**Hand-over after the customer visit: small tape-following transport cart (AGV)**

An electronics plant wants a low driverless cart with an open tray. It will take parts and oven fixtures from the store to the lines, where people now walk all day with trolleys.

**Load**
- 50 kg, put in by hand, up to 100 mm ahead of or behind the middle.
- Flat load area of at least 400 x 450 mm, with a rim at least 30 mm high.

**Size and mass**
- At most 500 mm wide, 650 mm long and 200 mm high over everything; it passes under bench shelves.
- At most 30 kg empty, because two people lift it between floors.

**Route**
- Magnetic tape is already laid, 30 mm wide and 1.2 mm thick, with cross strips at the stations.
- Curves go down to 1.5 m radius. The aisles are dead ends, so it must run both ways without turning round.
- Dry indoor floor, sometimes dusty. Ramps up to 2 degrees, on which it must also stand. Floor joints up to 2 mm, also from a standing start.
- At least 30 m/min with the full load, to the end of the charge.

**Stopping**
- It stops for obstacles in either direction.
- There is a stop button at each end. From a pressed button or a loss of power it stands within 0.3 m, fully loaded.

**Power and calling**
- 15 hours of normal delivery work per charge, with a low-battery alarm.
- The plant's chargers give 25.2 V and 5 A through a 5.5 x 2.5 mm barrel plug.
- Its hand-held call transmitters work at 433 MHz.

We expect 300 carts a year. Cost matters a great deal: this is the plain, low-priced cart, and the customer will do simple repairs himself.

# The design

Axes: x to the right, y to the rear, z up from the floor.

**1. What the floor and the load ask**

I budget 25 kg for the cart, so 75 kg rolls when full. A 2 degree ramp takes 75 x 9.81 x sin 2° = 26 N. I allow 30 N for drag in gears and castors, and 19 N to accelerate at 0.25 m/s². That makes 75 N of pull. On a dusty floor, with a friction of 0.3, the drive wheels need 75 / 0.3 = 250 N on them.

**2. Keeping weight on the drive wheels**

Running both ways suits two drive wheels in the middle, steered by their speed difference, with a castor at each corner. The question is how the drive wheels stay loaded.

- *Six wheels fixed to one frame.* At the foot of a 2 degree ramp the front castors rise 177 x tan 2° = 6.2 mm. The frame then lifts the drive wheels by 6.2 x 223 / 400 = 3.45 mm, and they hang.
- *Sprung drive wheels.* Springs pass on none of the payload, so they would have to keep 250 N on the wheels at all times. The empty cart weighs only 245 N, so it would lift off its castors.
- *Rocking carriers.* Each drive wheel shares a beam with the front castor on its side, and the shell stands on the two beam pivots and the rear castors. The wheels follow the floor and take a share of the payload. I choose this.

**3. Where the pivot goes**

The pivot is 85 mm ahead of the axle. Going forward, the castors trail by 23 mm and touch the floor at y = -177 and 223. A central payload puts 490 x 223 / 308 = 355 N on the pivots, and 355 x 92 / 177 = 184 N of that reaches the drive wheels. With the cart's own share of about 110 N they carry some 300 N: 120 N of grip on a clean floor (0.4) and 90 N on dust.

At 120 mm ahead, the payload's part would fall to 103 N. At 40 mm ahead, a load placed 100 mm forward would lift the rear castors.

The carriers rock 2 degrees one way and 3 the other, until flats on their lower edges land on the chassis. A ramp's foot takes about 1.45 degrees.

**4. Wheels and gearmotors under a low tray**

The drive wheel is 125 mm. A 150 mm wheel, with its 4.5 mm of rise, a 3 mm gap and the tray, reaches the 200 mm limit with nothing left. A 100 mm wheel lowers the motors by 12.5 mm, and their shield would run 9.5 mm above the floor.

- Torque needed: 37.5 N x 0.0625 m = 2.3 N m per wheel. The 24 V, 50 W planetary gearmotor gives 3 N m rated and 6 peak.
- Speed: 102 rpm x 0.125 x π = 40 m/min. The controller holds the cart to 30 by the encoders. From 40, a stop down a dusty 2 degree ramp with the load 100 mm to the rear, where 37 N of grip is left, would take (40 / 60)² x 75 / (2 x 37) = 0.45 m, plus 0.03 m for the relays.
- Its two output bearings take 400 N. The worst wheel load is about 225 N, in reverse with the load 100 mm forward.
- Both motors lie on the axle line, with 28 mm between their ends.

**5. A pivot that keeps the wheels parallel**

Each carrier is a flat 4 mm S235 plate with a welded pivot tube. Two flanged plastic bushes turn on a stainless sleeve, which an M8 bolt clamps between two lugs. With the load 100 mm forward a pivot carries about 325 N, so with an even share a bush sees 163 / (12 x 12) = 1.1 MPa. Tube and lugs are reamed after welding, so weld distortion does not set the wheels' line.

The chassis is one 3 mm plate under the shell's floor. The load presses the two together, so its eight M5 screws do not carry the payload. An 8 mm trough gives the motors room: at full droop the gearbox reaches z = 31.5, below the plate's top at 33.

**6. A shell that takes the tray's load straight down**

The tray stands on two battens at x = ±140. Below each lie the deck, a deck rib and a wheel wall at x = ±138, which reaches the floor over the chassis. The same walls keep the wheels away from battery and controller. The deck has slots, because a fully raised wheel reaches z = 129.4 and the deck's underside is at 128.

Four pegs in keyholes and two countersunk screws hold the tray. It comes off without the payload area having any raised fastener.

**7. Reading the tape in both directions**

Each end has a guide board with linear Hall sensors. On a 1.5 m curve the tape runs 250² / (2 x 1500) = 21 mm off the middle there; the board is 120 mm wide. The case hangs 15.5 mm above the floor. Two infrared sensors at each end see 0.8 m ahead. They sit 368 mm apart, and a leg between their beams goes unseen: each end needs sensing over its full width, at some cost. They are normally closed, so a broken lead reads as an obstacle.

**8. Stopping without power**

The stop buttons are closed contacts in series with three relay coils. One relay cuts the bridges' supply. The other two, at rest, take each motor off its bridge and short it through 1.2 ohms. A blocking diode stops rolling motors from feeding the coils. There is no holding brake, which saves cost and length. But drag that I only estimate is no safe hold on a ramp: each motor needs a spring-applied brake. The 28 mm between the motors is too short for two, but the cart may grow up to 50 mm wider.

The six-cell lithium-ion pack runs from 25.2 V down to the alarm at 19.2 V. At the mean of 22.2 V it holds 22.2 x 20 = 444 Wh, which allows a mean of 30 W over 15 hours.

**Making, at 300 a year**

- Shell, deck and tray: DC01, mostly 1.5 mm, laser cut, folded, welded and powder coated. Press tools would not pay at this volume. Tabs and slots take the place of most welding fixtures.
- Chassis, lugs, carriers and castor pads: S235, laser cut, zinc plated after welding and reaming.
- Tray battens and end washers: 3 mm S235, laser cut. Lamp filters: laser-cut acrylic.
- Pivot tubes, sleeves and tray pegs: turned from bar.
- Guide cases and sensor holders: laser-cut aluminium, anodised.
- Battery tray and strap: 1.5 mm DC01, laser cut, folded and zinc plated, with die-cut foam.
- Guide boards and controller: FR4, made to our own layout.
- Bought: gearmotors, drive wheels, castors, bushes, battery, sensors, switches, plugs and fasteners.

**Leads**

Sixteen push-mount ties hold the long ones. Sensor and button leads lie on top of the sheet that covers the castors. Motor leads arch, to give slack for the rocking. The front trunk's plug at the controller has ten ways and the rear one's eight, and the switch's plug is of the other gender than the motors', so neither pair can be swapped.

**Assembly and service**

1. Press in the clinch nuts; weld and coat the shell.
2. Fit the rear castors, guide sensors, obstacle sensors and panel controls.
3. Weld, ream and plate carriers and chassis. Build each carrier with bushes, sleeve, gearmotor, wheel and castor; lower it between its lugs and bolt it.
4. Screw the chassis on from below. For service it comes off the same way, with both drives, once the motor and encoder plugs are out.
5. Fit controller, ties and leads, then the deck.
6. Strap the battery in through the deck's opening, which also gives access to fuses and controller, and close it with the hatch.
7. Slide the tray back 14 mm in its keyholes and lock it.

**Check against the brief**

| Target | Verdict |
|---|---|
| 50 kg, 100 mm off the middle | Met on a clean floor, by static sums: grip about 84 N at worst against 75. **Missed on dust** with the load 100 mm to the rear: about 63 N. The drive wheels carry 210 N there, not 250: a spring on each carrier must press them down, worked out so that a load 100 mm forward still leaves the rear castors on the floor |
| Load area, rim | Met: 444 x 544 mm flat, 41 mm deep |
| Size | Met as drawn: 450 x 562 x 175 mm, over the buttons. Not shown with the brakes: both must fit in 28 + 50 = 78 mm to keep within 500 |
| Mass | About 25 kg estimated, before brakes, springs and wider sensing; to be weighed with them |
| Both ways, 1.5 m curves | Layout allows it; steering to be tested. **Missed on dust** for reversing with the load 100 mm to the rear. On a 2 degree ramp a reversal takes 68 + 26 = 94 N, which is also **missed** on dust with a central load (90 N) and on a clean floor with the load 100 mm to the rear (84 N). The load to the rear also puts 526 N on the castors instead of 436, so that swinging them takes 68 x 526 / 436 = 82 N. The springs must therefore put 50 N more on the wheels, which leaves 476 N on the castors and 74 N to swing them. On the ramp a central load then grips with 350 x 0.3 = 105 N on dust. A load to the rear has 260 x 0.4 = 104 N on a clean ramp against 74 + 26 = 100, and 260 x 0.3 = 78 N on level dust against 74. But the rear castors' part of the pull, some 51 N, passes through the pivots, 52 mm up, and takes 51 x 52 / 177 = 15 N off the drive wheels. That leaves 98 and 73.5 N: both just **missed**, so the springs must press harder. The dusty ramp with the load to the rear stays missed (73.5 N): must it reverse there? I ask the buyer |
| 30 m/min | 40 at 24 V. By voltage alone 32 at the 19.2 V alarm, but load and blocking diode take more off, so 30 isn't shown: work it out from the motor's curve, and choose a faster gear if it falls short; to be tested loaded |
| 2 mm joint from rest | Central load, clean floor: 246 x 9.8 / 23 = 105 N against 120, before drag; with drag 135 N, so **missed**. The springs raise the grip to 350 x 0.4 = 140 N, which is close; to be tested. **Missed on dust**, and with the load 100 mm to the rear when the rear castors stand at the joint. An obstacle can halt it at any joint, so I ask the buyer whether all those on the route can be filled. A 1.2 mm cross strip under the castors takes 79 + 30 = 109 N, **missed** on dust (90 N) and with the load 100 mm to the rear: do any reach 155 mm off the middle, where the castor wheels begin, and can they be shortened? |
| Standing on 2 degrees | **Missed** without the brakes: 30 N of drag, only estimated, is no safe hold against 26 N; to be tested with them |
| Stop within 0.3 m | About 0.2 m estimated on a clean, level floor, longer on dust and downhill; to be tested. Probably **missed** down a dusty 2 degree ramp with the load 100 mm to the rear, where only 63 - 26 = 37 N of grip is left to slow 75 kg. From 30 m/min that takes 0.5² x 75 / (2 x 37) = 0.25 m, plus 0.02 m for the relays: the controller holds the cart to that speed. Those 0.27 m are close to the limit, and shorted motors brake less as they slow, so it stays a probable miss until the brakes are in; with the springs, 78 - 26 = 52 N of grip makes it 0.18 + 0.02 = 0.20 m |
| Obstacles, alarm, calling | Provided, but **missed** for a leg between the beams; to be tested |
| 15 hours | To be tested on the route, with the brakes: held open, their coils draw on the same 30 W. Drag alone takes 30 x 0.5 = 15 W at the wheels; the rest must be added up before release, and the pack enlarged if the mean passes 30 W |
| Charger | Socket and voltage match, but a full charge is **missed**: the blocking diodes' drop keeps the pack below 25.2 V. MOSFETs must take their place; how full it gets is to be tested |
| Low cost | Not costed; quotes are needed before release |
| Simple repairs | Layout allows them: 2 tray and 4 hatch screws give access, 8 more free both drives; to be tried by the customer |

Three weak spots stay open. A load more than 125 mm forward, or about 110 N pressed on the empty cart's front rim, tips the shell on to the carriers' stops; the carrier springs will lower both figures. Their 50 N takes a moment of 50 x 177 x 308 / 400 = 6800 N mm, which leaves 125 - 6800 / 490 = 111 mm and, with the rim 190 mm ahead of the pivot, 110 - 6800 / 190 = 74 N. With these springs, a load 100 mm forward is **missed** in a stop down a 2 degree ramp. Stopping in 0.2 m takes 0.5² / (2 x 0.2) = 0.63 m/s², so a load 100 mm forward tips the shell if its centre is over 11 / (0.63 / 9.81 + 0.035) = 111 mm above the pivot, only 29 mm above the tray's floor. Pivot and springs must be worked out anew together, then tested. Without brakes, the cart may creep on a 2 degree ramp, and on a steeper one it does. And the castors swing round at each reversal, which takes some 68 N, and 82 N with the load 100 mm to the rear: more than the 63 N of grip it then has on dust.

None of these changes is in the model that follows yet. To do next:

1. Full-width sensing and brakes: choose sensors that leave no gap for a leg, and work out how much wider the brakes make the cart. No release without them.
2. Carrier springs: work them out with the pivot's place and try them on dust and on a ramp, also before release.
3. The three questions to the buyer: ask them now.

design.py (build123d, millimetres) builds the pieces and their assembly, and ends with product, the parts list, where each made piece names the folder of its shop programs. Its other words: bodies: what moves as one, the first standing still; joins: how the copies of a body hold; joints: a tree, each at 0 in the pose drawn; flexible: thin and springy; stops: copies that meet at the end of a range; rolls: how it runs on the floor; cables: drawn only; order: each copy with the way it comes from, and how far; show: about six seconds of the product at work; along: threaded on before the wire is fixed; carries: the load of its use; yearly: how many are made in a year; spec: the ratings, loads, sizes and flows of such a product; drives: what moves each axis; tools: tool points with their payload. Part 1 of 3:

FILE: design.py
"""Tape-guided transport cart for 50 kg: a welded sheet shell under a tray, on two rear castors and two rocking carriers, each with a drive wheel and a front castor."""
import math

from build123d import *


# Shell and tray
WIDTH = 450
LENGTH = 550
SILL = 33  # underside above the floor
WALL = 95
SHEET = 1.5  # every bend has an inside radius of one thickness
FLANGE = 19  # top flanges, and the depth of the end panels
HEM = 8  # on edges that leads or hands pass, open by one thickness
CORNER_GAP = 0.2  # between flanges that are welded at a corner
TAB_PLAY = 0.2  # between a laser-cut tab and its slot
COAT = 0.2  # cut-outs for bought parts are so much wider, for the powder
TRAY_SHEET = 1.5
TRAY_HIGH = 42.5
BATTEN = (25, 520, 3)
BATTEN_X = 140
TRAY_SCREW_Y = -145  # two screws lock the tray on its four pegs; the deck has nuts for it either way round
TRAY_SCREW_HEAD, TRAY_SCREW_ROOM, BATTEN_SINK = 11.2, 12, 9.5  # ISO 10642 M5: it seats in the batten, below the tray's floor
PEG_Y, PEG_HOLE, PEG_PLAY, PEG_SPIGOT = 215, 5, 0.2, 2.5
PEG_HEAD, PEG_HEAD_HIGH, PEG_NECK, PEG_NECK_LONG = 13, 2, 7, 2.4
KEYHOLE, KEYHOLE_SLOT, KEYHOLE_SLIDE = 15, 8.6, 14
FLOOR_Z = SILL + SHEET
TOP = SILL + WALL
TRAY_Z = TOP + SHEET + BATTEN[2]

# Holes for screws and for self-clinching nuts and standoffs
CLEAR = {3: 3.4, 4: 4.5, 5: 5.5, 6: 6.6}
CLINCH_HOLE = {3: 4.2, 4: 5.4, 5: 6.4, 6: 8.7}
STANDOFF_HOLE = 4.2

# End panels: x from the middle, height above the sill
EYE_X, EYE_H = 184, 75.5  # obstacle sensors
EYE_WINDOW = (15, 23)
EYE_SCREWS = 34
EYE_THREAD = 18  # M18 x 1 sensor barrel
EYE_LONG, EYE_SUNK = 45, 2
HOLDER = (44, 26, 6)
BUTTON_X, BUTTON_H = 152, 47.5
BUTTON_HOLE = 16.2 + COAT  # 16 mm panel buttons
BUTTON_TRAVEL = 2.5
BLANK_H = 10.5  # blanked holes for an optional touch bar
LARGE_BLANK_X, LARGE_BLANK = 155, 10
SMALL_BLANK_X, SMALL_BLANK = 140, 6
DISPLAY_X, DISPLAY_H = 24, 31.5
DISPLAY_CUT = (26, 15)
WINDOW_H, WINDOW = 30, (30, 21)
CASE_SCREW_X, CASE_SCREW_H = 48, (7.5, 38.5)
SOCKET_AT, SOCKET_HOLE, SOCKET_FLATS = (87, 45.5), 12.2, 11.2  # M12 socket for a 5.5 x 2.5 barrel plug
ROCKER_AT, ROCKER_CUT, ROCKER_TILT = (115.5, 45.5), (28, 10.5), 10
METER_AT, METER_CUT = (107, 25), (48, 22.5)
AERIAL_AT, AERIAL_STUD, AERIAL_HIGH, AERIAL_SUNK = (103, 53), 12, 15, 2  # it lies in a pocket, so far behind the rear panel's face
POCKET, POCKET_WINDOW = 66, 60
POCKET_DEEP = AERIAL_HIGH + AERIAL_SUNK

# Guide sensor
CASE_WIDE, CASE_HIGH = 130, 64.5
CASE_DEEP, CASE_LIP = 46.5, 17
CASE_DROP = 17.5  # below the sill
LAMPS, LAMP_PITCH, LAMP_SHIFT, LAMP_H, LAMP_HOLE = 8, 13, 5, 11, 5
FILTER = (116, 11, 1)
BOARD = 1.6
GUIDE_BOARD = (120, 38)
GUIDE_Y, GUIDE_STANDOFF = 23, 6  # the board's middle behind the case's face, and its height
GUIDE_HOLES = [(s * 55, y) for s in (-1, 1) for y in (-7, 13.5)]
GUIDE_ROW = 3.5  # the row of plugs
GUIDE_PLUGS = {"left eye": -50, "stop": -38, "left display": -24, "trunk": 0, "right display": 24, "start": 38, "right eye": 50}

# Castors, the cross member over the rear ones and the bulkhead over the front ones
CASTOR_X, CASTOR_Y = 165, 200
CASTOR_HIGH, CASTOR_WHEEL, CASTOR_TRAIL, CASTOR_HOLES, CASTOR_SHEET = 70, 50, 23, 48, 2
CASTOR_ROOM = 102  # opening in the floor
MEMBER_SHEET, MEMBER_WIDE, MEMBER_LIP, MEMBER_FLANGE = 2, 76, 12, 21
MEMBER_PLAY = 0.1  # to each side wall
SHELF_Z, SHELF_WIDE = 92, 70  # the bulkhead's shelf covers the front castors and carries the leads
GROMMET_X, GROMMET_Z, GROMMET_HOLE = 121, 92, 20

# Chassis
CHASSIS_WIDE, CHASSIS_WAIST, CHASSIS_SHEET = 443, 100, 3
WING_X, WING_Y = 115, -142  # the inner and the front edge of each wing
TROUGH_WIDE, TROUGH_DEEP, TROUGH_SLOPE = 24, 8, 30
WHEEL_BAY = 132
CHASSIS_SCREWS = [(s * x, y) for s in (-1, 1) for x, y in ((214, -76), (214, -130), (126, -95), (126, 41))]
CHASSIS_Z = SILL - CHASSIS_SHEET  # its underside

# Drive wheels and gearmotors
TRACK = 370
WHEEL, WHEEL_WIDE = 125, 32
TREAD_THICK, TREAD_CROWN, TREAD_EDGE = 6, 1.5, 3
HUB = WHEEL - 2 * TREAD_THICK
HUB_RIM, HUB_WEB, HUB_BOSS, HUB_LONG = 6, 6, 28, 26
HUB_HOLES, HUB_HOLE, HUB_CIRCLE = 6, 20, 66
HUB_FILLET, HUB_CHAMFER = 2, 0.5
END_WASHER, END_WASHER_THICK = 20, 3
SHAFT, SHAFT_LONG, SHOULDER = 12, 34, 9
KEY, KEY_LONG, KEY_AT, KEY_IN_SHAFT, KEY_IN_HUB = 4, 16, 20, 2.5, 1.8  # DIN 6885 A
GEARBOX, GEARBOX_LONG, PILOT, MOTOR_CIRCLE, MOTOR_TAPPED = 56, 52, 32, 44, 10
CAN, CAN_LONG, ENCODER, ENCODER_LONG = 52, 80, 47, 14
POWER_OUTLET, ENCODER_OUTLET = 118, 139  # behind the gearbox's face
AXLE_Z = WHEEL / 2
MOTOR_X = TRACK / 2 - WHEEL_WIDE / 2 - SHOULDER

# Rocking motor carriers
PIVOT_Y, PIVOT_Z = -85, 52  # between drive wheel and front castor: its place sets their shares of the load
DROOP, RISE = 2, 3  # degrees by which the drive wheel's end may rock down and up
CARRIER_SHEET, CARRIER_HIGH, CARRIER_CORNER = 4, 30, 10  # its height is above the axle
CARRIER_NOSE, CARRIER_RIDGE_Y = (-228, 5), -100  # the nose's place, and its height on the castor pad
HEEL_Y, TOE_Y = (34, 48), (-137, -122)  # flats that land on the chassis at the ends of the travel
CASTOR_PAD, CASTOR_PAD_CORNER, CASTOR_PAD_TAB, CASTOR_PAD_STEP = 68, 8, (24, 3.5), 6
TUBE, TUBE_LONG, TUBE_SPIGOT, TUBE_PROUD = 22, 36, 20, 1
BUSH, BUSH_LONG, BUSH_FLANGE, BUSH_WALL = 14, 12, 20, 1  # flanged plain bush 12 x 14 x 12
SLEEVE, SLEEVE_PLAY, END_PLAY = 12, 0.04, 0.4
PIVOT_BOLT, PIVOT_BOLT_LONG, SLEEVE_BORE = 8, 55, 8.1
LUG_FOOT, LUG_HEAD, LUG_TAB = 36, 22, (16, 2.5)
FORK_PLAY = 0.3  # each pair of lugs is welded on a spacer so much longer than the sleeve; the bolt draws them shut at 12 N m
LEAD_IN, EDGE_BREAK = 0.5, 0.3
CARRIER_X = MOTOR_X + CARRIER_SHEET / 2
TUBE_X = MOTOR_X - TUBE_PROUD  # its inner end
PIVOT_X = TUBE_X + TUBE_LONG / 2
SLEEVE_LONG = TUBE_LONG + 2 * BUSH_WALL + END_PLAY
FORK_WIDE = SLEEVE_LONG + FORK_PLAY + 2 * CHASSIS_SHEET  # over both lugs
WHEEL_RISE = -PIVOT_Y * math.sin(math.radians(RISE))

# Wheel walls, and the opening in the floor through which the drives go in
DRIVE_PLAY = 3  # round the drives
MOTOR_SLOT = GEARBOX + 2 * DRIVE_PLAY
BAY_X = 142  # where the floor ends beside the pivot's nut
WHEEL_WALL_X, WHEEL_WALL_CORNER, WHEEL_WALL_NOTCH = 138, (16, 22), (14, 12)  # the corners clear the castors, the notches the tray's nuts
FOOT_TAB_Y, FOOT_TAB, FOOT_TAB_HOLE = 41, (6, 4), 6.6  # these pass the floor and locate the chassis
END_TAB_Z, END_TAB = 110, (14, 3.5)  # these locate cross member and bulkhead

# Deck and hatch
DECK_INSET, SCREW_INSET = 4, 12
SIDE_SCREWS = [(s * (WIDTH / 2 - SCREW_INSET), y) for s in (-1, 1) for y in (-210, -70, 70, 210)]
BESIDE_BATTEN, MEMBER_SCREW_IN = 20, 13.5
WHEEL_SLOT = (40, 60)
DECK_HOLE = 5.5  # wide for M4: the nuts lie in a weldment
HATCH, HATCH_SCREWS, HATCH_GAP, HATCH_CORNER = (252, 290), (238, 220), 1, 15  # battery, fuses and controller come out through it
RIB_X, RIB_WIDE, RIB_HIGH, RIB_LONG = 135, 54, 16, 316

# Battery and controller
BATTERY, BATTERY_Y = (180, 100, 75), 86
PAD, LINER, PAD_CORNER, PAD_SQUEEZE = (170, 90, 5), (170, 46, 5), 5, 1.5  # foam under and over the pack
LIP_PAD, LEG_PAD, SIDE_SQUEEZE = (170, 22, 3), (64, 46, 3), 1  # foam at its sides and ends
STRAP_WIDE, STRAP_LONG, STRAP_HOLES, BATTERY_LIP = 40, 212, 201, 25
BATTERY_ROOM = (BATTERY[0] + 2 * (LEG_PAD[2] - SIDE_SQUEEZE), BATTERY[1] + 2 * (LIP_PAD[2] - SIDE_SQUEEZE), BATTERY[2] + PAD[2] + LINER[2] - 2 * PAD_SQUEEZE)  # inside strap and tray
BATTERY_Z = FLOOR_Z + SHEET + PAD[2] - PAD_SQUEEZE
CONTROLLER, CONTROLLER_Y, CONTROLLER_STANDOFF = (200, 96), -90, 10
CONTROLLER_HOLES = [(-95, -43), (-95, 43), (95, -43), (95, 43), (-22, 30), (22, 30), (0, 1), (-68, -7), (26, -43)]
CONTROLLER_PLUGS = {"battery": (0, 41), "switch": (6, 14), "charger": (-9, -10), "meter": (86, -28), "left motor": (-82, 33), "right motor": (82, 33),
                    "left encoder": (-21, 41), "right encoder": (21, 41), "front trunk": (-70.5, -41), "rear trunk": (-86, -6), "aerial": (-77, -22)}
CONTROLLER_Z = SILL + CONTROLLER_STANDOFF
XH_HIGH, VH_HIGH, XT30_HIGH, XT60_HIGH, SMA_HIGH = 9.8, 16.5, 20, 24, 22  # sockets with their plugs in
PLUG_PIN = 3  # below the board's top
XH_PITCH = 2.5
TRUNK_WAYS, FRONT_TRUNK_WAYS = 8, 10  # at the controller the front trunk's plug is too long for the rear one's socket; its last ways are empty

# Push-mount cable ties
TIE_STEM, TIE_HEAD, TIE_STRAP = 4.8, (6, 9, 4), (3.6, 1.1)
LEAD_BUNDLE, TRUNK_BUNDLE, WALL_BUNDLE, POWER_BUNDLE = 6.6, 5.6, 8.4, 8.4  # the loops, drawn shut
LEAD_TIE_X, LEAD_TIE_Y = (126, 78), 208  # sensor and button leads, at each corner
WALL_TIE_Y, WALL_TIE_Z = (42, 108), 106  # rear trunk and aerial lead, over the left motor
REAR_TIE_X, REAR_TIE_Y = (-78, -32), 188  # rear trunk, on the cross member
FRONT_TIE = (-44, -178, -58)  # front trunk, under the shelf: x, y and heading
POWER_TIES = [(72, -174, -50), (97, -204, -50)]  # switch, charger and meter leads, under the shelf

SIDES = (-1, 1)
UP = (Align.CENTER, Align.CENTER, Align.MIN)
DOWN = (Align.CENTER, Align.CENTER, Align.MAX)
CASTORS = [(s * CASTOR_X, e * CASTOR_Y) for e in SIDES for s in SIDES]
EYE_HOLES = [(s * EYE_X + k * EYE_SCREWS / 2, EYE_H) for s in SIDES for k in SIDES]
CASE_HOLES = [(s * CASE_SCREW_X, h) for s in SIDES for h in CASE_SCREW_H]
MEMBER_BOLTS = [(s * CASTOR_X + i * CASTOR_HOLES / 2, j * CASTOR_HOLES / 2) for s in SIDES for i in SIDES for j in SIDES]
MEMBER_SCREWS = [(s * BATTEN_X + k * BESIDE_BATTEN, MEMBER_WIDE / 2 - MEMBER_SCREW_IN) for s in SIDES for k in SIDES]
END_SCREWS = [(s * (BATTEN_X - BESIDE_BATTEN), SCREW_INSET) for s in SIDES]
DECK_SCREWS = SIDE_SCREWS + [(x, e * (LENGTH / 2 - y)) for e in SIDES for x, y in END_SCREWS] + [(x, e * (CASTOR_Y - y)) for e in SIDES for x, y in MEMBER_SCREWS]
HATCH_HOLES = [(s * HATCH_SCREWS[0] / 2, e * HATCH_SCREWS[1] / 2) for s in SIDES for e in SIDES]
TRAY_SCREWS = [(s * BATTEN_X, TRAY_SCREW_Y) for s in SIDES]
TRAY_NUTS = [(s * BATTEN_X, e * TRAY_SCREW_Y) for s in SIDES for e in SIDES]
PEGS = [(s * BATTEN_X, e * PEG_Y) for s in SIDES for e in SIDES]
LUGS = [(s * PIVOT_X + k * (FORK_WIDE - CHASSIS_SHEET) / 2, PIVOT_Y) for s in SIDES for k in SIDES]
FOOT_TABS = [(s * WHEEL_WALL_X, e * FOOT_TAB_Y) for s in SIDES for e in SIDES]
STRAP_SCREWS = [(s * STRAP_HOLES / 2, BATTERY_Y) for s in SIDES]
LEAD_TIES = [(s * x, CASTOR_Y - LEAD_TIE_Y) for s in SIDES for x in LEAD_TIE_X]  # on cross member and bulkhead
CONTROLLER_SCREWS = [(x, CONTROLLER_Y + y) for x, y in CONTROLLER_HOLES]
MOTOR_HOLES = [(MOTOR_CIRCLE / 2 * math.cos(a), MOTOR_CIRCLE / 2 * math.sin(a)) for a in map(math.radians, range(45, 360, 90))]


def folded(plane, thick, *corners):
    """Section of a folded sheet along its middle line."""
    with BuildSketch(plane) as section:
        with BuildLine():
            FilletPolyline(*corners, radius=1.5 * thick)
        trace(line_width=thick)
    return section.sketch


def channel(plane, thick, wide, high):
    """Section of a U that stands on its back, by its outside sizes."""
    half = (wide - thick) / 2
    return folded(plane, thick, (-half, high), (-half, thick / 2), (half, thick / 2), (half, high))


def hem(plane, thick):
    """Section of an open hem. The sheet arrives along y = 0 from +x and ends at x = 0; the hem lies on its +y side."""
    with BuildSketch(plane) as section:
        with Locations((1.5 * thick, thick)):
            Circle(1.5 * thick)
            Circle(thick / 2, mode=Mode.SUBTRACT)
            Rectangle(2 * thick, 4 * thick, align=(Align.MIN, Align.CENTER), mode=Mode.SUBTRACT)
        with Locations((1.5 * thick, 2 * thick)):
            Rectangle(HEM - 1.5 * thick, thick, align=(Align.MIN, Align.CENTER))
    return section.sketch


def folded_box(wide, long, high, t):
    """Four walls folded up from a floor."""
    relief = 4
    with BuildPart() as box:
        extrude(channel(Plane.XZ, t, wide, high), long / 2 - relief, both=True)
        extrude(channel(Plane.YZ, t, long, high), wide / 2 - relief, both=True)
        with BuildSketch(Plane.XY.offset(relief)):  # above the reliefs the end walls lap the side walls
            with GridLocations(0, long - t, 1, 2):
                Rectangle(wide, t)
            with GridLocations(wide - t, 0, 2, 1):
                Rectangle(t, long - 2 * (t + CORNER_GAP))
        extrude(amount=high - relief)
    return box.part


def holes(plane, diameter, places):
    with BuildSketch(plane) as pattern:
        with Locations(*places):
            Circle(diameter / 2)
    return pattern.sketch


# ---------------------------------------------------------------- Shell

def make_pan():
    """Floor and both sides, with the flanges that carry the deck."""
    side, top, bend = (WIDTH - SHEET) / 2, WALL - SHEET / 2, 2 * SHEET
    reach = WIDTH / 2 - FLANGE
    with BuildPart() as pan:
        extrude(folded(Plane.XZ, SHEET, (-reach, top), (-side, top), (-side, SHEET / 2), (side, SHEET / 2), (side, top), (reach, top)), LENGTH / 2 - FLANGE, both=True)
        Box(WIDTH - 2 * bend - 2, LENGTH - 2 * SHEET, SHEET, align=UP)  # the floor runs on to the end panels
        with BuildSketch() as openings:
            Rectangle(2 * reach, MOTOR_SLOT)
            with Locations(*[(s * (BAY_X + reach) / 2, -CASTOR_Y) for s in SIDES]):  # each carrier, from its castor to behind its wheel
                Rectangle(reach - BAY_X, CASTOR_Y + WHEEL_BAY / 2, align=(Align.CENTER, Align.MIN))
            with Locations(*CASTORS):
                Circle(CASTOR_ROOM / 2)
            fillet([v for v in openings.vertices() if abs(v.Y) < CASTOR_Y - 1], DRIVE_PLAY)
            with Locations(*FOOT_TABS):
                Rectangle(SHEET + TAB_PLAY, FOOT_TAB[0] + TAB_PLAY)
            with Locations(*[(0, e * (LENGTH / 2 - SHEET)) for e in SIDES]):
                RectangleRounded(CASE_WIDE + 2, 2 * (CASE_DEEP - SHEET), 2)  # over the guide sensors
            with Locations(*CHASSIS_SCREWS):
                Circle(CLINCH_HOLE[5] / 2)
            with Locations(*STRAP_SCREWS):
                Circle(CLINCH_HOLE[4] / 2)
            with Locations(*CONTROLLER_SCREWS):
                Circle(STANDOFF_HOLE / 2)
        extrude(amount=SHEET, mode=Mode.SUBTRACT)
        extrude(holes(Plane.XY.offset(WALL), CLINCH_HOLE[4], SIDE_SCREWS), -SHEET, mode=Mode.SUBTRACT)
    return pan.part


def end_panel():
    """What both end panels share. The face is y = 0, the lower edge z = 0."""
    bend = 2 * SHEET
    with BuildPart() as panel:
        extrude(channel(Plane.XY, SHEET, WIDTH, FLANGE), WALL - bend, dir=(0, 0, 1))
        extrude(folded(Plane.YZ, SHEET, (SHEET / 2, 0), (SHEET / 2, WALL - SHEET / 2), (FLANGE, WALL - SHEET / 2)), WIDTH / 2 - bend - 1, both=True)
        with BuildSketch(Plane.XZ.offset(-bend - 1)):  # ears that close the corners
            with Locations((0, WALL - SHEET / 2)):
                Rectangle(WIDTH - 2 * SHEET, SHEET)
            with Locations(*[(s * (WIDTH - SHEET) / 2, WALL - SHEET - CORNER_GAP) for s in SIDES]):
                Rectangle(SHEET, bend, align=(Align.CENTER, Align.MAX))
        extrude(amount=bend + 1 - FLANGE)
        with BuildSketch(Plane.XZ):
            with Locations(*[(s * EYE_X, EYE_H) for s in SIDES]):
                SlotOverall(EYE_WINDOW[1], EYE_WINDOW[0], rotation=90)
            with Locations(*EYE_HOLES, *CASE_HOLES):
                Circle(CLEAR[3] / 2)
            with Locations(*[(s * LARGE_BLANK_X, BLANK_H) for s in SIDES]):
                Circle((LARGE_BLANK + COAT) / 2)
            with Locations(*[(s * SMALL_BLANK_X, BLANK_H) for s in SIDES]):
                Circle((SMALL_BLANK + COAT) / 2)
            with Locations(*[(s * BUTTON_X, BUTTON_H) for s in SIDES]):
                Circle(BUTTON_HOLE / 2)
        extrude(amount=-SHEET, mode=Mode.SUBTRACT)
        extrude(holes(Plane.XY.offset(WALL), CLINCH_HOLE[4], END_SCREWS), -SHEET, mode=Mode.SUBTRACT)
    return panel.part


def make_front_panel():
    with BuildPart() as panel:
        add(end_panel())
        with BuildSketch(Plane.XZ):
            with Locations(SOCKET_AT):
                Circle((SOCKET_HOLE + COAT) / 2)
                Rectangle(SOCKET_HOLE + 1, SOCKET_FLATS + COAT, mode=Mode.INTERSECT)
            with Locations(*[(s * DISPLAY_X, WINDOW_H) for s in SIDES]):
                RectangleRounded(*WINDOW, 2)
            for at, (wide, high) in ((ROCKER_AT, ROCKER_CUT), (METER_AT, METER_CUT)):
                with Locations(at):
                    Rectangle(wide + COAT, high + COAT)
        extrude(amount=-SHEET, mode=Mode.SUBTRACT)
    return panel.part


def make_rear_panel():
    with BuildPart() as panel:
        add(end_panel())
        with BuildSketch(Plane.XZ):
            with Locations(AERIAL_AT):
                RectangleRounded(POCKET_WINDOW, POCKET_WINDOW, 4)
        extrude(amount=-SHEET, mode=Mode.SUBTRACT)
    return panel.part


def make_aerial_pocket():
    """Stitch welded behind the rear panel's window, so that a wall or a table's leg meets the panel and not the aerial. Its floor is the aerial's ground plane."""
    with BuildPart() as pocket:
        add(folded_box(POCKET, POCKET, POCKET_DEEP, SHEET))
        Hole(AERIAL_STUD / 2 + COAT)
    return pocket.part


MEMBER_SPAN = WIDTH / 2 - SHEET - MEMBER_PLAY  # to each side


def member(base, *web):
    """What cross member and bulkhead share: a level web at that height above the floor, and a wall with a flange for the deck. The origin lies under the web, between the castors."""
    t, high = MEMBER_SHEET, TOP - base
    wall = (MEMBER_WIDE - t) / 2
    with BuildPart() as beam:
        extrude(folded(Plane.YZ, t, *web, (wall, t / 2), (wall, high - t / 2), (MEMBER_WIDE / 2 - MEMBER_FLANGE, high - t / 2)), MEMBER_SPAN, both=True)
        with BuildSketch(Plane.XZ):
            with Locations(*[(s * MEMBER_SPAN, high) for s in SIDES]):  # the ends pass under the pan's flanges
                RectangleRounded(2 * FLANGE, 16, 2)
            with Locations(*[(s * WHEEL_WALL_X, END_TAB_Z - base) for s in SIDES]):
                Rectangle(SHEET + TAB_PLAY, END_TAB[0] + TAB_PLAY)
        extrude(amount=-MEMBER_WIDE, mode=Mode.SUBTRACT)
        extrude(holes(Plane.XY.offset(high), CLINCH_HOLE[4], MEMBER_SCREWS), -t, mode=Mode.SUBTRACT)
        extrude(holes(Plane.XY, TIE_STEM + COAT, LEAD_TIES), t, mode=Mode.SUBTRACT)
    return beam.part


def make_cross_member():
    """Carries the rear castors under its web, and the deck on its tall wall."""
    t, lip = MEMBER_SHEET, (MEMBER_SHEET - MEMBER_WIDE) / 2
    with BuildPart() as beam:
        add(member(CASTOR_HIGH, (lip, t - MEMBER_LIP), (lip, t / 2)))
        extrude(holes(Plane.XY, CLINCH_HOLE[6], MEMBER_BOLTS), t, mode=Mode.SUBTRACT)
        extrude(holes(Plane.XY, TIE_STEM + COAT, [(-x, CASTOR_Y - REAR_TIE_Y) for x in REAR_TIE_X]), t, mode=Mode.SUBTRACT)
        extrude(holes(Plane.XZ, GROMMET_HOLE, [(GROMMET_X, GROMMET_Z - CASTOR_HIGH)]), -MEMBER_WIDE, mode=Mode.SUBTRACT)
    return beam.part


def make_bulkhead():
    """Carries the front of the deck. Its hemmed shelf keeps the leads off the rocking front castors."""
    t, edge = MEMBER_SHEET, MEMBER_WIDE / 2 - SHELF_WIDE
    with BuildPart() as beam:
        add(member(SHELF_Z, (edge + 1.5 * t, t / 2)))
        extrude(hem(Plane((0, edge, t / 2), (0, 1, 0), (-1, 0, 0)), t), MEMBER_SPAN, both=True)
        extrude(holes(Plane.XY, TIE_STEM + COAT, [(x, CASTOR_Y + y) for x, y, _ in (FRONT_TIE, *POWER_TIES)]), t, mode=Mode.SUBTRACT)
    return beam.part


def make_wheel_wall():
    """Shuts the wheel's bay off from battery and controller, and leads the load from a tray batten down to the chassis. Its tabs set cross member, bulkhead and chassis."""
    reach, high = CASTOR_Y - MEMBER_WIDE / 2, TOP - SHEET - FLOOR_Z
    with BuildPart() as wall:
        with BuildSketch(Plane.YZ) as outline:
            Polygon((0, 0), (reach - WHEEL_WALL_CORNER[0], 0), (reach, WHEEL_WALL_CORNER[1]), (reach, high), (0, high), align=None)
            with Locations((FOOT_TAB_Y, 0)):
                Rectangle(*FOOT_TAB, align=(Align.CENTER, Align.MAX))
            with Locations((reach, END_TAB_Z - FLOOR_Z)):
                Rectangle(END_TAB[1], END_TAB[0], align=(Align.MIN, Align.CENTER))
            chamfer(outline.vertices().group_by(Axis.Y)[0] + outline.vertices().group_by(Axis.X)[-1], 2 * LEAD_IN)
            with Locations((-TRAY_SCREW_Y, high)):
                RectangleRounded(*WHEEL_WALL_NOTCH, 2, mode=Mode.SUBTRACT)
            with Locations(*[(y, WALL_TIE_Z - FLOOR_Z) for y in WALL_TIE_Y]):
                Circle((TIE_STEM + COAT) / 2, mode=Mode.SUBTRACT)
            mirror(about=Plane.YZ)
            SlotCenterToCenter(2 * (AXLE_Z + WHEEL_RISE - FLOOR_Z), MOTOR_SLOT, rotation=90, mode=Mode.SUBTRACT)
        extrude(amount=SHEET / 2, both=True)
    return wall.part


def make_deck():
    with BuildPart() as deck:
        with BuildSketch():
            RectangleRounded(WIDTH - 2 * DECK_INSET, LENGTH - 2 * DECK_INSET, 4)
            RectangleRounded(HATCH[0] + 2 * HATCH_GAP, HATCH[1] + 2 * HATCH_GAP, HATCH_CORNER + HATCH_GAP, mode=Mode.SUBTRACT)
            with GridLocations(TRACK, 0, 2, 1):  # the wheels rise into these
                RectangleRounded(*WHEEL_SLOT, 6, mode=Mode.SUBTRACT)
            with Locations(*DECK_SCREWS):
                Circle(DECK_HOLE / 2, mode=Mode.SUBTRACT)
            with Locations(*TRAY_NUTS):
                Circle(CLEAR[5] / 2, mode=Mode.SUBTRACT)
            with Locations(*PEGS):  # the tray drops in at the front of each keyhole and slides back
                SlotCenterPoint((0, -KEYHOLE_SLIDE / 2), (0, 0), KEYHOLE_SLOT, mode=Mode.SUBTRACT)
                with Locations((0, -KEYHOLE_SLIDE)):
                    Circle(KEYHOLE / 2, mode=Mode.SUBTRACT)
        extrude(amount=SHEET)
    return deck.part


def make_deck_rib():
    """Stiffens the deck under a tray batten and makes a ledge for the hatch; the edge beside the hatch is hemmed. It serves either side, turned round."""
    t, half = SHEET, (RIB_WIDE - SHEET) / 2
    with BuildPart() as rib:
        extrude(folded(Plane.XZ, t, (-half, 1.5 * t - RIB_HIGH), (-half, -t / 2), (half, -t / 2), (half, -RIB_HIGH)), RIB_LONG / 2, both=True)
        extrude(hem(Plane((-half, 0, -RIB_HIGH), (0, 0, 1), (0, 1, 0)), t), RIB_LONG / 2, both=True)
        extrude(holes(Plane.XY, CLINCH_HOLE[5], [(BATTEN_X - RIB_X, e * TRAY_SCREW_Y) for e in SIDES]), -SHEET, mode=Mode.SUBTRACT)
        extrude(holes(Plane.XY, CLINCH_HOLE[4], [(x - RIB_X, y) for x, y in HATCH_HOLES if x > 0]), -SHEET, mode=Mode.SUBTRACT)
    return rib.part


def make_hatch():
    with BuildPart() as hatch:
        with BuildSketch():
            RectangleRounded(*HATCH, HATCH_CORNER)
            with GridLocations(*HATCH_SCREWS, 2, 2):
                Circle(DECK_HOLE / 2, mode=Mode.SUBTRACT)
            with Locations((0, 30 - HATCH[1] / 2)):
                SlotOverall(60, 20, mode=Mode.SUBTRACT)  # grip
        extrude(amount=SHEET)
    return hatch.part


def make_tray():
    """Its corners are welded and ground."""
    with BuildPart() as tray:
        add(folded_box(WIDTH, LENGTH, TRAY_HIGH, TRAY_SHEET))
        extrude(holes(Plane.XY, TRAY_SCREW_ROOM, TRAY_SCREWS), TRAY_SHEET, mode=Mode.SUBTRACT)
    return tray.part


def make_tray_batten():
    with BuildPart() as batten:
        with BuildSketch():
            RectangleRounded(*BATTEN[:2], 3)
            with GridLocations(0, 2 * PEG_Y, 1, 2):
                Circle(PEG_HOLE / 2, mode=Mode.SUBTRACT)
        extrude(amount=BATTEN[2])
        with Locations((0, TRAY_SCREW_Y, BATTEN[2])):
            CounterSinkHole(CLEAR[5] / 2, BATTEN_SINK / 2, counter_sink_angle=90)
    return batten.part


def make_tray_peg():
    """Its spigot is plug welded into a batten; its head hooks under the deck."""
    with BuildPart() as peg:
        Cylinder(PEG_HEAD / 2, PEG_HEAD_HIGH, align=DOWN)
        chamfer(peg.faces().sort_by(Axis.Z)[-1].edges(), EDGE_BREAK)
        Cylinder(PEG_NECK / 2, PEG_NECK_LONG, align=UP)
        Cylinder((PEG_HOLE - PEG_PLAY) / 2, PEG_NECK_LONG + PEG_SPIGOT, align=UP)
        chamfer(peg.faces().sort_by(Axis.Z)[-1].edges(), EDGE_BREAK)
    return peg.part


# ---------------------------------------------------------------- Drive

def make_chassis():
    """Its two wings carry the pivots, and it comes off from below with both drives. Its trough shields the motors."""
    t = CHASSIS_SHEET
    back, flat, low = CHASSIS_WAIST / 2, t / 2, t / 2 - TROUGH_DEEP
    foot, side, bay = TROUGH_WIDE / 2, CHASSIS_WIDE / 2, MOTOR_X + SHOULDER - DRIVE_PLAY
    brim = foot + TROUGH_DEEP / math.tan(math.radians(TROUGH_SLOPE))
    with BuildPart() as chassis:
        extrude(folded(Plane.YZ, t, (WING_Y, flat), (-brim, flat), (-foot, low), (foot, low), (brim, flat), (back, flat)), side, both=True)
        with BuildSketch() as outline:
            half = [(WING_X, -back), (WING_X, WING_Y), (side, WING_Y), (side, -WHEEL_BAY / 2), (bay, -WHEEL_BAY / 2), (bay, back)]
            Polygon(*half, *[(-x, y) for x, y in reversed(half)], align=None)
            fillet(outline.vertices(), 3)
            with Locations(*CHASSIS_SCREWS):
                Circle(CLEAR[5] / 2, mode=Mode.SUBTRACT)
            with Locations(*FOOT_TABS):
                Circle(FOOT_TAB_HOLE / 2, mode=Mode.SUBTRACT)
            with Locations(*LUGS):
                Rectangle(t + TAB_PLAY, LUG_TAB[0] + TAB_PLAY, mode=Mode.SUBTRACT)
        extrude(amount=2 * TROUGH_DEEP, both=True, mode=Mode.INTERSECT)
    return chassis.part


def make_pivot_lug():
    """Its tab stands in a slot of the chassis. Once welded, all four are reamed on one line: they keep the wheels parallel."""
    high = PIVOT_Z - SILL
    with BuildPart() as lug:
        with BuildSketch(Plane.YZ) as outline:
            Polygon((-LUG_FOOT / 2, 0), (LUG_FOOT / 2, 0), (LUG_HEAD / 2, high + LUG_HEAD / 2), (-LUG_HEAD / 2, high + LUG_HEAD / 2), align=None)
            fillet(outline.vertices().group_by(Axis.Y)[-1], PIVOT_BOLT)
            Rectangle(*LUG_TAB, align=(Align.CENTER, Align.MAX))
            chamfer(outline.vertices().group_by(Axis.Y)[0], LEAD_IN)
            with Locations((0, high)):
                Circle(PIVOT_BOLT / 2, mode=Mode.SUBTRACT)  # H7
        extrude(amount=CHASSIS_SHEET / 2, both=True)
    return lug.part


def landing(y, angle):
    """The point of the carrier's lower edge that meets the chassis when it has rocked so far."""
    a = math.radians(angle)
    return y, PIVOT_Z + (SILL - PIVOT_Z - (y - PIVOT_Y) * math.sin(a)) / math.cos(a)


def make_motor_carrier():
    """A beam with the gearmotor at one end, a front castor at the other and the pivot between them. It is flat and serves either side; y and z are the cart's."""
    top, seat, step = AXLE_Z + CARRIER_HIGH, CASTOR_HIGH + CARRIER_SHEET, CASTOR_PAD / 2 - CASTOR_Y
    nose, tail = CARRIER_NOSE[0], HEEL_Y[1]
    rounded = [(tail, AXLE_Z), (tail - CARRIER_HIGH, top), (CARRIER_RIDGE_Y, top)]
    with BuildPart() as carrier:
        with BuildSketch(Plane.YZ) as outline:
            Polygon(*[landing(y, RISE) for y in TOE_Y], *[landing(y, -DROOP) for y in HEEL_Y], *rounded,
                    (nose, seat + CARRIER_NOSE[1]), (nose, seat), (step, seat), (step, CASTOR_HIGH - CASTOR_PAD_STEP), align=None)
            fillet([outline.vertices().sort_by_distance((*corner, 0))[0] for corner in rounded], CARRIER_CORNER)
            with Locations((-CASTOR_Y, seat)):
                Rectangle(*CASTOR_PAD_TAB, align=(Align.CENTER, Align.MAX))
            chamfer([v for v in outline.vertices() if v.X < step and v.Y < seat - 1], LEAD_IN)
            with Locations((PIVOT_Y, PIVOT_Z)):
                Circle((TUBE_SPIGOT + TAB_PLAY) / 2, mode=Mode.SUBTRACT)
            with Locations((0, AXLE_Z)):
                Circle(PILOT / 2 + 0.1, mode=Mode.SUBTRACT)
                with Locations(*MOTOR_HOLES):
                    Circle(CLEAR[5] / 2, mode=Mode.SUBTRACT)
        extrude(amount=CARRIER_SHEET / 2, both=True)
    return carrier.part


def make_castor_pad():
    """Welded under the carrier's nose, on its tab; it serves either side, turned round."""
    with BuildPart() as pad:
        with BuildSketch():
            RectangleRounded(CASTOR_PAD, CASTOR_PAD, CASTOR_PAD_CORNER)
            with GridLocations(CASTOR_HOLES, CASTOR_HOLES, 2, 2):
                Circle(CLINCH_HOLE[6] / 2, mode=Mode.SUBTRACT)
            with Locations((CARRIER_X - CASTOR_X, 0)):
                Rectangle(CARRIER_SHEET + TAB_PLAY, CASTOR_PAD_TAB[0] + TAB_PLAY, mode=Mode.SUBTRACT)
        extrude(amount=CARRIER_SHEET)
    return pad.part


def make_pivot_tube():
    """Its shoulder is welded to the carrier. It is then reamed square to the motor's seat, in one pass for both bushes."""
    with BuildPart() as tube:
        Cylinder(TUBE_SPIGOT / 2, TUBE_LONG, align=UP)
        with Locations((0, 0, TUBE_LONG)):
            Cylinder(TUBE / 2, TUBE_LONG - TUBE_PROUD - CARRIER_SHEET, align=DOWN)
        Hole(BUSH / 2)  # H7
        ends = tube.edges().filter_by(GeomType.CIRCLE).group_by(Axis.Z)
        chamfer(ends[0] + ends[-1], LEAD_IN)
    return tube.part


def make_pivot_sleeve():
    """The bolt clamps it between two lugs, and the bushes turn on it."""
    with BuildPart() as sleeve:
        Cylinder((SLEEVE - SLEEVE_PLAY) / 2, SLEEVE_LONG, align=UP)
        chamfer(sleeve.edges().filter_by(GeomType.CIRCLE), EDGE_BREAK)
        Hole(SLEEVE_BORE / 2)
    return sleeve.part


def make_end_washer():
    """Clamps the hub against the shaft's shoulder."""
    with BuildPart() as washer:
        Cylinder(END_WASHER / 2, END_WASHER_THICK, align=UP)
        Hole(CLEAR[5] / 2)
    return washer.part


# ---------------------------------------------------------------- Sensors, boards and battery holder

def make_guide_case():
    """A shallow box for the guide board; its tall front stands behind the panel and holds the displays."""
    t, relief = SHEET, 4
    with BuildPart() as case:
        extrude(folded(Plane.YZ, t, (t / 2, CASE_HIGH), (t / 2, t / 2), (CASE_DEEP - t / 2, t / 2), (CASE_DEEP - t / 2, CASE_LIP)), CASE_WIDE / 2 - relief, both=True)
        extrude(channel(Plane.XZ.offset(-CASE_DEEP / 2), t, CASE_WIDE, CASE_LIP), CASE_DEEP / 2 - relief, both=True)
        with Locations((0, t / 2, relief)):
            Box(CASE_WIDE, t, CASE_HIGH - relief, align=UP)
        with Locations((0, CASE_DEEP - t / 2, relief)):
            Box(CASE_WIDE, t, CASE_LIP - relief, align=UP)
        with Locations(*[(s * (CASE_WIDE - t) / 2, CASE_DEEP / 2, relief) for s in SIDES]):
            Box(t, CASE_DEEP - 2 * (t + CORNER_GAP), CASE_LIP - relief, align=UP)
        chamfer(case.edges().filter_by(Axis.Y).group_by(Axis.Z)[-1], 3)  # leads it through the floor
        with BuildSketch(Plane.XZ):
            with Locations((LAMP_SHIFT, LAMP_H)):
                with GridLocations(LAMP_PITCH, 0, LAMPS, 1):
                    Circle(LAMP_HOLE / 2)
            with Locations(*[(x, CASE_DROP + h) for x, h in CASE_HOLES]):
                Circle(CLINCH_HOLE[3] / 2)
            with Locations(*[(s * DISPLAY_X, CASE_DROP + DISPLAY_H) for s in SIDES]):
                Rectangle(*DISPLAY_CUT)
        extrude(amount=-t, mode=Mode.SUBTRACT)
        extrude(holes(Plane.XY, STANDOFF_HOLE, [(x, GUIDE_Y + y) for x, y in GUIDE_HOLES]), t, mode=Mode.SUBTRACT)
    return case.part


def make_lamp_filter():
    with BuildPart() as strip:
        with BuildSketch():
            RectangleRounded(*FILTER[:2], 1)
        extrude(amount=FILTER[2])
    return strip.part


def make_sensor_holder():
    with BuildPart() as holder:
        with BuildSketch():
            RectangleRounded(*HOLDER[:2], 4)
        extrude(amount=HOLDER[2])
        Hole(EYE_THREAD / 2)
        with GridLocations(EYE_SCREWS, 0, 2, 1):
            Hole(3 / 2)
    return holder.part


BOARD_CORNER, BOARD_HOLE = 2, 3.2


def bare_board(size, screws):
    with BuildPart() as board:
        with BuildSketch():
            RectangleRounded(*size, BOARD_CORNER)
            with Locations(*screws):
                Circle(BOARD_HOLE / 2, mode=Mode.SUBTRACT)
        extrude(amount=BOARD)
    return board.part


def make_guide_board():
    return bare_board(GUIDE_BOARD, GUIDE_HOLES)


# Pins of the heavy plugs: their hole, and their places about the plug's middle
XT60_PINS, XT30_PINS, VH_PINS = (4.5, [(-3.6, 0), (3.6, 0)]), (1.8, [(-2.5, 0), (2.5, 0)]), (1.7, [(-1.98, 0), (1.98, 0)])
SMA_PINS = (1.7, [(0, 0)] + [(i * 2.54, j * 2.54) for i in SIDES for j in SIDES])
HEAVY_PLUGS = {"battery": XT60_PINS, "switch": XT30_PINS, "left motor": XT30_PINS, "right motor": XT30_PINS, "charger": VH_PINS, "aerial": SMA_PINS}


def make_controller_board():
    with BuildPart() as board:
        add(bare_board(CONTROLLER, CONTROLLER_HOLES))
        for plug, (hole, places) in HEAVY_PLUGS.items():
            with Locations(CONTROLLER_PLUGS[plug]), Locations(*places):
                Hole(hole / 2)
    return board.part


def make_battery_tray():
    with BuildPart() as tray:
        extrude(channel(Plane.YZ, SHEET, BATTERY_ROOM[1] + 2 * SHEET, BATTERY_LIP), STRAP_LONG / 2, both=True)
        fillet(tray.edges().filter_by(Axis.Y).group_by(Axis.Z)[-1], 4)
        with GridLocations(STRAP_HOLES, 0, 2, 1):
            Hole(CLEAR[4] / 2)
    return tray.part


def make_battery_strap():
    """Deburred, and lined with foam that is wider than it: no steel touches the pack."""
    leg, foot, top = (BATTERY_ROOM[0] + SHEET) / 2, SHEET / 2, BATTERY_ROOM[2] + SHEET / 2
    with BuildPart() as strap:
        extrude(folded(Plane.XZ, SHEET, (-STRAP_LONG / 2, foot), (-leg, foot), (-leg, top), (leg, top), (leg, foot), (STRAP_LONG / 2, foot)), STRAP_WIDE / 2, both=True)
        ends = strap.edges().filter_by(Axis.Z).group_by(Axis.X)
        fillet(ends[0] + ends[-1], 3)
        with GridLocations(STRAP_HOLES, 0, 2, 1):
            Hole(CLEAR[4] / 2)
    return strap.part


def foam_pad(long, wide, thick):
    """Self-adhesive microcellular polyurethane, which takes little set. It is drawn free, and squeezed by about 30%."""
    with BuildPart() as pad:
        with BuildSketch():
            RectangleRounded(long, wide, PAD_CORNER)
        extrude(amount=thick)
    return pad.part


def make_battery_pad():
    return foam_pad(*PAD)


def make_strap_liner():
    return foam_pad(*LINER)


def make_leg_pad():
    return foam_pad(*LEG_PAD)


def make_lip_pad():
    return foam_pad(*LIP_PAD)


# ---------------------------------------------------------------- Bought: drive parts

def make_gearbox():
    with BuildPart() as box:
        Cylinder(GEARBOX / 2, GEARBOX_LONG, align=DOWN)
        chamfer(box.edges().filter_by(GeomType.CIRCLE), 0.4)
        with BuildSketch(Plane.XY.offset(-MOTOR_TAPPED - 2), Plane.XY.offset(4 - GEARBOX_LONG)):  # joints of cover, ring gear and flange
            Circle(GEARBOX / 2)
            Circle(GEARBOX / 2 - 0.4, mode=Mode.SUBTRACT)
        extrude(amount=0.5, mode=Mode.SUBTRACT)
        Cylinder(PILOT / 2, 4, align=UP)
        chamfer(box.faces().sort_by(Axis.Z)[-1].edges(), 0.5)
        with Locations(*MOTOR_HOLES):
            Cylinder(5 / 2, MOTOR_TAPPED, align=DOWN, mode=Mode.SUBTRACT)
        Cylinder(7.6, 40, mode=Mode.SUBTRACT)  # the output's two ball bearings lie round this
    return box.part


def make_motor():
    with BuildPart() as motor:
        with Locations((0, 0, -GEARBOX_LONG)):
            Cylinder(CAN / 2, CAN_LONG, align=DOWN)
        fillet(motor.faces().sort_by(Axis.Z)[0].edges(), 1.5)
        with Locations((0, 0, -GEARBOX_LONG - CAN_LONG)):
            Cylinder(ENCODER / 2, ENCODER_LONG, align=DOWN)
        fillet(motor.faces().sort_by(Axis.Z)[0].edges(), 1.5)
        with Locations(Location((0, 0, -POWER_OUTLET), (0, 90, 0))):
            Cylinder(4.5, CAN / 2 + 3, align=UP)
        with Locations(Location((0, 0, -ENCODER_OUTLET), (0, 90, 0))):
            Cylinder(3.5, ENCODER / 2 + 3, align=UP)
    return motor.part


def make_motor_shaft():
    with BuildPart() as shaft:
        with Locations((0, 0, SHOULDER)):
            Cylinder(7.5, SHOULDER + 20, align=DOWN)
        Cylinder(SHAFT / 2 - 0.01, SHAFT_LONG, align=UP)
        chamfer(shaft.faces().sort_by(Axis.Z)[-1].edges(), 0.5)
        with BuildSketch(Plane.YZ.offset(SHAFT / 2 - KEY_IN_SHAFT)):
            with Locations((0, KEY_AT)):
                SlotOverall(KEY_LONG, KEY, rotation=90)
        extrude(amount=KEY, mode=Mode.SUBTRACT)
        with Locations((0, 0, SHAFT_LONG)):
            Cylinder(5 / 2, 12.5, align=DOWN, mode=Mode.SUBTRACT)
    return shaft.part


def make_key():
    with BuildPart() as key:
        with BuildSketch():
            SlotOverall(KEY_LONG, KEY)
        extrude(amount=KEY)
        faces = key.faces().sort_by(Axis.Z)
        chamfer(faces[0].edges() + faces[-1].edges(), 0.2)
    return key.part


def make_wheel_hub():
    inside = HUB / 2 - HUB_RIM
    with BuildPart() as hub:
        with BuildSketch(Plane.XZ) as section:
            Polygon((SHAFT / 2, 0), (HUB_BOSS / 2, 0), (HUB_BOSS / 2, HUB_LONG - HUB_WEB), (inside, HUB_LONG - HUB_WEB), (inside, 0), (HUB / 2, 0),
                    (HUB / 2, WHEEL_WIDE), (inside, WHEEL_WIDE), (inside, HUB_LONG), (SHAFT / 2, HUB_LONG), align=None)
            fillet(section.vertices().group_by(Axis.Y)[1], HUB_FILLET)
            chamfer(section.vertices().group_by(Axis.X)[0].sort_by(Axis.Y)[0], HUB_CHAMFER)
        revolve(axis=Axis.Z)
        with PolarLocations(HUB_CIRCLE / 2, HUB_HOLES, 30):
            Hole(HUB_HOLE / 2)
        Box(SHAFT / 2 + KEY_IN_HUB, KEY, HUB_LONG, align=(Align.MIN, Align.CENTER, Align.MIN), mode=Mode.SUBTRACT)
    return hub.part


def make_tread():
    edge = WHEEL / 2 - WHEEL_WIDE / 2 * math.tan(math.radians(TREAD_CROWN))
    with BuildPart() as tread:
        with BuildSketch(Plane.XZ) as section:
            Polygon((HUB / 2, 0), (edge, 0), (WHEEL / 2, WHEEL_WIDE / 2), (edge, WHEEL_WIDE), (HUB / 2, WHEEL_WIDE), align=None)
            fillet(section.vertices().group_by(Axis.X)[1], TREAD_EDGE)
        revolve(axis=Axis.Z)
    return tread.part


def make_pivot_bush():
    """The flange's seat is z = 0."""
    with BuildPart() as bush:
        Cylinder(BUSH / 2, BUSH_LONG - BUSH_WALL, align=DOWN)
        chamfer(bush.faces().sort_by(Axis.Z)[0].edges(), LEAD_IN)
        Cylinder(BUSH_FLANGE / 2, BUSH_WALL, align=UP)
        Hole(SLEEVE / 2 + 0.02)
        chamfer(bush.faces().sort_by(Axis.Z)[-1].edges().sort_by(SortBy.RADIUS)[0], EDGE_BREAK)
    return bush.part


CASTOR_AXLE = CASTOR_WHEEL / 2 - CASTOR_HIGH  # below the plate's top
CASTOR_RACE, CASTOR_CROWN, CASTOR_HUB = 40, -10, 25


def make_castor_plate():
    with BuildPart() as plate:
        with BuildSketch():
            RectangleRounded(60, 60, 5)
            with GridLocations(CASTOR_HOLES, CASTOR_HOLES, 2, 2):
                Circle(6.2 / 2, mode=Mode.SUBTRACT)
        extrude(amount=-CASTOR_SHEET)
        with Locations((0, 0, -CASTOR_SHEET)):  # upper ball race
            Cone(0.46 * CASTOR_RACE, 0.36 * CASTOR_RACE, 3.6, align=DOWN)
        Cylinder(4, 12.2, align=DOWN)  # king pin, riveted under the fork
        with Locations((0, 0, -12.2)):
            Cone(3.6, 5.8, 1.8, align=DOWN)
    return plate.part

def make_castor_fork():
    t = CASTOR_SHEET
    with BuildPart() as fork:
        with BuildSketch(Plane.YZ):
            with Locations((0, CASTOR_CROWN - CASTOR_HIGH)):
                RectangleRounded(CASTOR_HUB + 2 * t, 2 * CASTOR_HIGH, 2.5 * t)
                RectangleRounded(CASTOR_HUB, 2 * CASTOR_HIGH - 2 * t, 1.5 * t, mode=Mode.SUBTRACT)
        extrude(amount=CASTOR_WHEEL, both=True)
        with BuildSketch(Plane.XZ):
            Polygon((CASTOR_RACE / 2, CASTOR_CROWN), (-CASTOR_RACE / 2, CASTOR_CROWN), (-CASTOR_TRAIL - 7.5, CASTOR_AXLE + 2), (-CASTOR_TRAIL + 4, CASTOR_AXLE - 6.5),
                    (CASTOR_RACE / 2, CASTOR_CROWN - 8), align=None)
            with Locations((-CASTOR_TRAIL, CASTOR_AXLE)):
                Circle(7.8)
        extrude(amount=CASTOR_WHEEL, both=True, mode=Mode.INTERSECT)
        with Locations((0, 0, CASTOR_CROWN)):  # lower ball race
            Cone(CASTOR_RACE / 2, 0.46 * CASTOR_RACE, 4.35, align=UP)
            Cylinder(4.1, 24, mode=Mode.SUBTRACT)
        with Locations(Location((-CASTOR_TRAIL, 0, CASTOR_AXLE), (90, 0, 0))):
            Cylinder(3, CASTOR_HUB + 2 * t + 8)
        with BuildSketch(*[Plane((-CASTOR_TRAIL, s * (CASTOR_HUB / 2 + t), CASTOR_AXLE), (1, 0, 0), (0, s, 0)) for s in SIDES]):  # bolt head and nut
            RegularPolygon(4.8, 6, major_radius=False)
        extrude(amount=3.9)
    return fork.part


def make_castor_wheel():
    with BuildPart() as wheel:
        with Locations(Location((-CASTOR_TRAIL, 0, CASTOR_AXLE), (90, 0, 0))):
            Cylinder(CASTOR_WHEEL / 2, 20)
            fillet(wheel.edges().filter_by(GeomType.CIRCLE), 3.2)
            with Locations((0, 0, -10), (0, 0, 10)):
                Cylinder(19, 1.2, mode=Mode.SUBTRACT)
                Cylinder(16.5, 12, mode=Mode.SUBTRACT)
            Cylinder(7.4, CASTOR_HUB - 0.4)
            Cylinder(3.1, CASTOR_HUB, mode=Mode.SUBTRACT)
    return wheel.part


# ---------------------------------------------------------------- Bought: panel parts. They seat on z = 0 and face +z.

def panel_nut(thread, flats, high, at=-SHEET):
    with BuildPart() as nut:
        with BuildSketch(Plane.XY.offset(at)):
            RegularPolygon(flats / 2, 6, major_radius=False)
            Circle(thread / 2, mode=Mode.SUBTRACT)
        extrude(amount=-high)
    return nut.part


def snap_wedges(cut):
    """Section of the two sprung wedges that catch behind a cut-out of that length."""
    with BuildSketch(Plane.XZ) as wedges:
        Polygon((cut / 2 - 0.5, -SHEET), (cut / 2 + 0.5, -SHEET - 0.05), (cut / 2 - 0.5, -8), align=None)
        mirror(about=Plane.YZ)
    return wedges.sketch


def digits(at, count, pitch, high):
    """The segments of a row of LED digits."""
    wide, bar = high / 2, high / 9
    with BuildSketch(Plane.XY.offset(at)) as segments:
        with GridLocations(pitch, 0, count, 1):
            with GridLocations(0, high / 2, 1, 3):
                Rectangle(wide - 1.3 * bar, bar)
            with GridLocations(wide, high / 2, 2, 2):
                Rectangle(bar, high / 2 - 1.3 * bar)
    return segments.sketch


def make_button_body():
    with BuildPart() as body:
        Cylinder(20 / 2, 3, align=UP)
        chamfer(body.faces().sort_by(Axis.Z)[-1].edges(), 1)
        Cylinder(16 / 2, 11, align=DOWN)
        Cylinder(14 / 2, 17, align=DOWN)
        with Locations((-3, 0, -17), (3, 0, -17)):
            Box(0.5, 2.8, 6, align=DOWN)
        with Locations((0, 0, -BUTTON_TRAVEL)):
            Cylinder(13.2 / 2, 9, align=UP, mode=Mode.SUBTRACT)
    return body.part


def make_button_cap():
    with BuildPart() as cap:
        Cylinder(13 / 2, 6, align=UP)
        fillet(cap.faces().sort_by(Axis.Z)[-1].edges(), 1.5)
    return cap.part


def make_button_nut():
    return panel_nut(16, 19, 3)


ROCKER_DEEP, ROCKER_TABS, ROCKER_BLADE = 19, (0, 9), (0.8, 6.3, 8)


def make_rocker_housing():
    with BuildPart() as housing:
        with BuildSketch():
            RectangleRounded(32, 14, 1)
        extrude(amount=2)
        chamfer(housing.faces().sort_by(Axis.Z)[-1].edges(), 0.5)
        Box(ROCKER_CUT[0] - 0.3, ROCKER_CUT[1] - 0.3, ROCKER_DEEP, align=DOWN)
        extrude(snap_wedges(ROCKER_CUT[0]), 2.5, both=True)
        with Locations((0, 0, -5.5)):
            Box(23.4, 8.6, 10, align=UP, mode=Mode.SUBTRACT)
        with Locations(Location((0, 0, 1), (90, 0, 0))):
            Cylinder(0.65, 9.7, mode=Mode.SUBTRACT)
        with Locations(*[(x, 0, -ROCKER_DEEP) for x in ROCKER_TABS]):
            Box(*ROCKER_BLADE, align=DOWN)
    return housing.part


def make_rocker():
    r, top = 11.5, 1.5
    end = top + r * math.tan(math.radians(ROCKER_TILT))
    with BuildPart() as rocker:
        with BuildSketch(Plane.XZ.offset(-4.1)):
            with Locations(Location((0, 1), ROCKER_TILT)):
                Circle(r)
                Polygon((0, top), (-r, end), (-r, -2.5), (r, -2.5), (r, end), align=None, mode=Mode.INTERSECT)
        extrude(amount=8.2)
        with Locations(Location((0, 0, 1), (90, 0, 0))):
            Cylinder(0.6, 9.6)
    return rocker.part


TERMINAL_LONG = 22


def make_switch_terminal():
    """Fully insulated receptacle for a 6.3 x 0.8 tab, DIN 46245; the wire is crimped in its barrel."""
    with BuildPart() as terminal:
        with BuildSketch():
            RectangleRounded(4.6, 9, 1.5)
        extrude(amount=-12)
        Cylinder(4.4 / 2, TERMINAL_LONG, align=DOWN)
        Box(ROCKER_BLADE[0] - 0.04, *ROCKER_BLADE[1:], align=DOWN, mode=Mode.SUBTRACT)  # its rolled springs pinch the tab
    return terminal.part


METER_GLASS, METER_DEEP = (43, 18), 18


def make_meter_case():
    with BuildPart() as case:
        with BuildSketch():
            RectangleRounded(52, 26, 1)
        extrude(amount=2)
        chamfer(case.faces().sort_by(Axis.Z)[-1].edges(), 0.6)
        Box(METER_CUT[0] - 0.3, METER_CUT[1] - 0.3, METER_DEEP, align=DOWN)
        extrude(snap_wedges(METER_CUT[0]), 4, both=True)
        Box(*METER_GLASS, 2, align=UP, mode=Mode.SUBTRACT)
        Box(METER_GLASS[0] + 2, METER_GLASS[1] + 2, 1, align=DOWN, mode=Mode.SUBTRACT)
        with Locations((-15, 0, -METER_DEEP)):
            Box(7.4, 5.8, 3, align=DOWN)  # socket for its lead
    return case.part


def make_meter_glass():
    with BuildPart() as glass:
        Box(*METER_GLASS, 1.5, align=UP)
        Box(METER_GLASS[0] + 2, METER_GLASS[1] + 2, 1, align=DOWN)  # its rim lies behind the bezel
        extrude(digits(1.5, 3, 13, 14), -0.3, mode=Mode.SUBTRACT)
    return glass.part


DISPLAY_DEEP = 9


def make_display():
    with BuildPart() as display:
        with BuildSketch():
            RectangleRounded(28, 17, 1.5)
        extrude(amount=1)
        extrude(digits(1, 2, 11, 11), -0.3, mode=Mode.SUBTRACT)
        Box(DISPLAY_CUT[0] - 0.3, DISPLAY_CUT[1] - 0.3, DISPLAY_DEEP, align=DOWN)
        extrude(snap_wedges(DISPLAY_CUT[0]), 3, both=True)
        with Locations((0, 0, -DISPLAY_DEEP)):
            Box(12.4, 5.8, 3, align=DOWN)  # socket for its lead
    return display.part


def make_charge_socket():
    with BuildPart() as socket:
        Cylinder(12 / 2, 14, align=DOWN)
        Box(12, SOCKET_FLATS - 0.2, 28, mode=Mode.INTERSECT)
        Cylinder(13.8 / 2, 2, align=UP)
        chamfer(socket.faces().sort_by(Axis.Z)[-1].edges(), 0.5)
        with Locations((0, 0, -8)):
            Cylinder(6.3 / 2, 10, align=UP, mode=Mode.SUBTRACT)
            Cylinder(2.45 / 2, 9, align=UP)
        with Locations((0, -2, -14), (0, 2, -14)):
            Box(2.2, 0.4, 4.5, align=DOWN)
    return socket.part


def make_charge_socket_nut():
    return panel_nut(12, 14, 4.3)


def blanking_plug(hole, head, deep):
    shank = hole / 2 - 0.05
    with BuildPart() as plug:
        with BuildSketch(Plane.XZ):
            Polygon((0, 0), (shank - 1, 0), (shank - 1, -deep), (shank - 0.5, -deep), (shank + 0.5, -SHEET - 0.4), (shank, -SHEET), (shank, 0), (head / 2, 0),
                    (head / 2, 1), (head / 2 - 0.5, 1.5), (0, 1.5), align=None)
        revolve(axis=Axis.Z)
        with Locations((0, 0, -0.8)):  # slots between its fingers
            Box(head, 1.2, deep, align=DOWN, mode=Mode.SUBTRACT)
            Box(1.2, head, deep, align=DOWN, mode=Mode.SUBTRACT)
    return plug.part


def make_large_blank():
    return blanking_plug(LARGE_BLANK, 13, 9)


def make_small_blank():
    return blanking_plug(SMALL_BLANK, 8.5, 7)


def make_obstacle_sensor():
    with BuildPart() as barrel:
        Cylinder(EYE_THREAD / 2, EYE_LONG - 8, align=DOWN)
        chamfer(barrel.faces().sort_by(Axis.Z)[-1].edges(), 0.5)
        Cylinder(16.5 / 2, EYE_LONG, align=DOWN)
        Cylinder(11 / 2, 2, align=DOWN, mode=Mode.SUBTRACT)
    return barrel.part


def make_obstacle_lens():
    with BuildPart() as lens:
        Cylinder(11 / 2, 2, align=DOWN)
        fillet(lens.faces().sort_by(Axis.Z)[-1].edges(), 1.5)
    return lens.part


def make_obstacle_nut():
    return panel_nut(EYE_THREAD, 24, 4, EYE_SUNK - SHEET - HOLDER[2])


AERIAL_STUD_LONG = 12
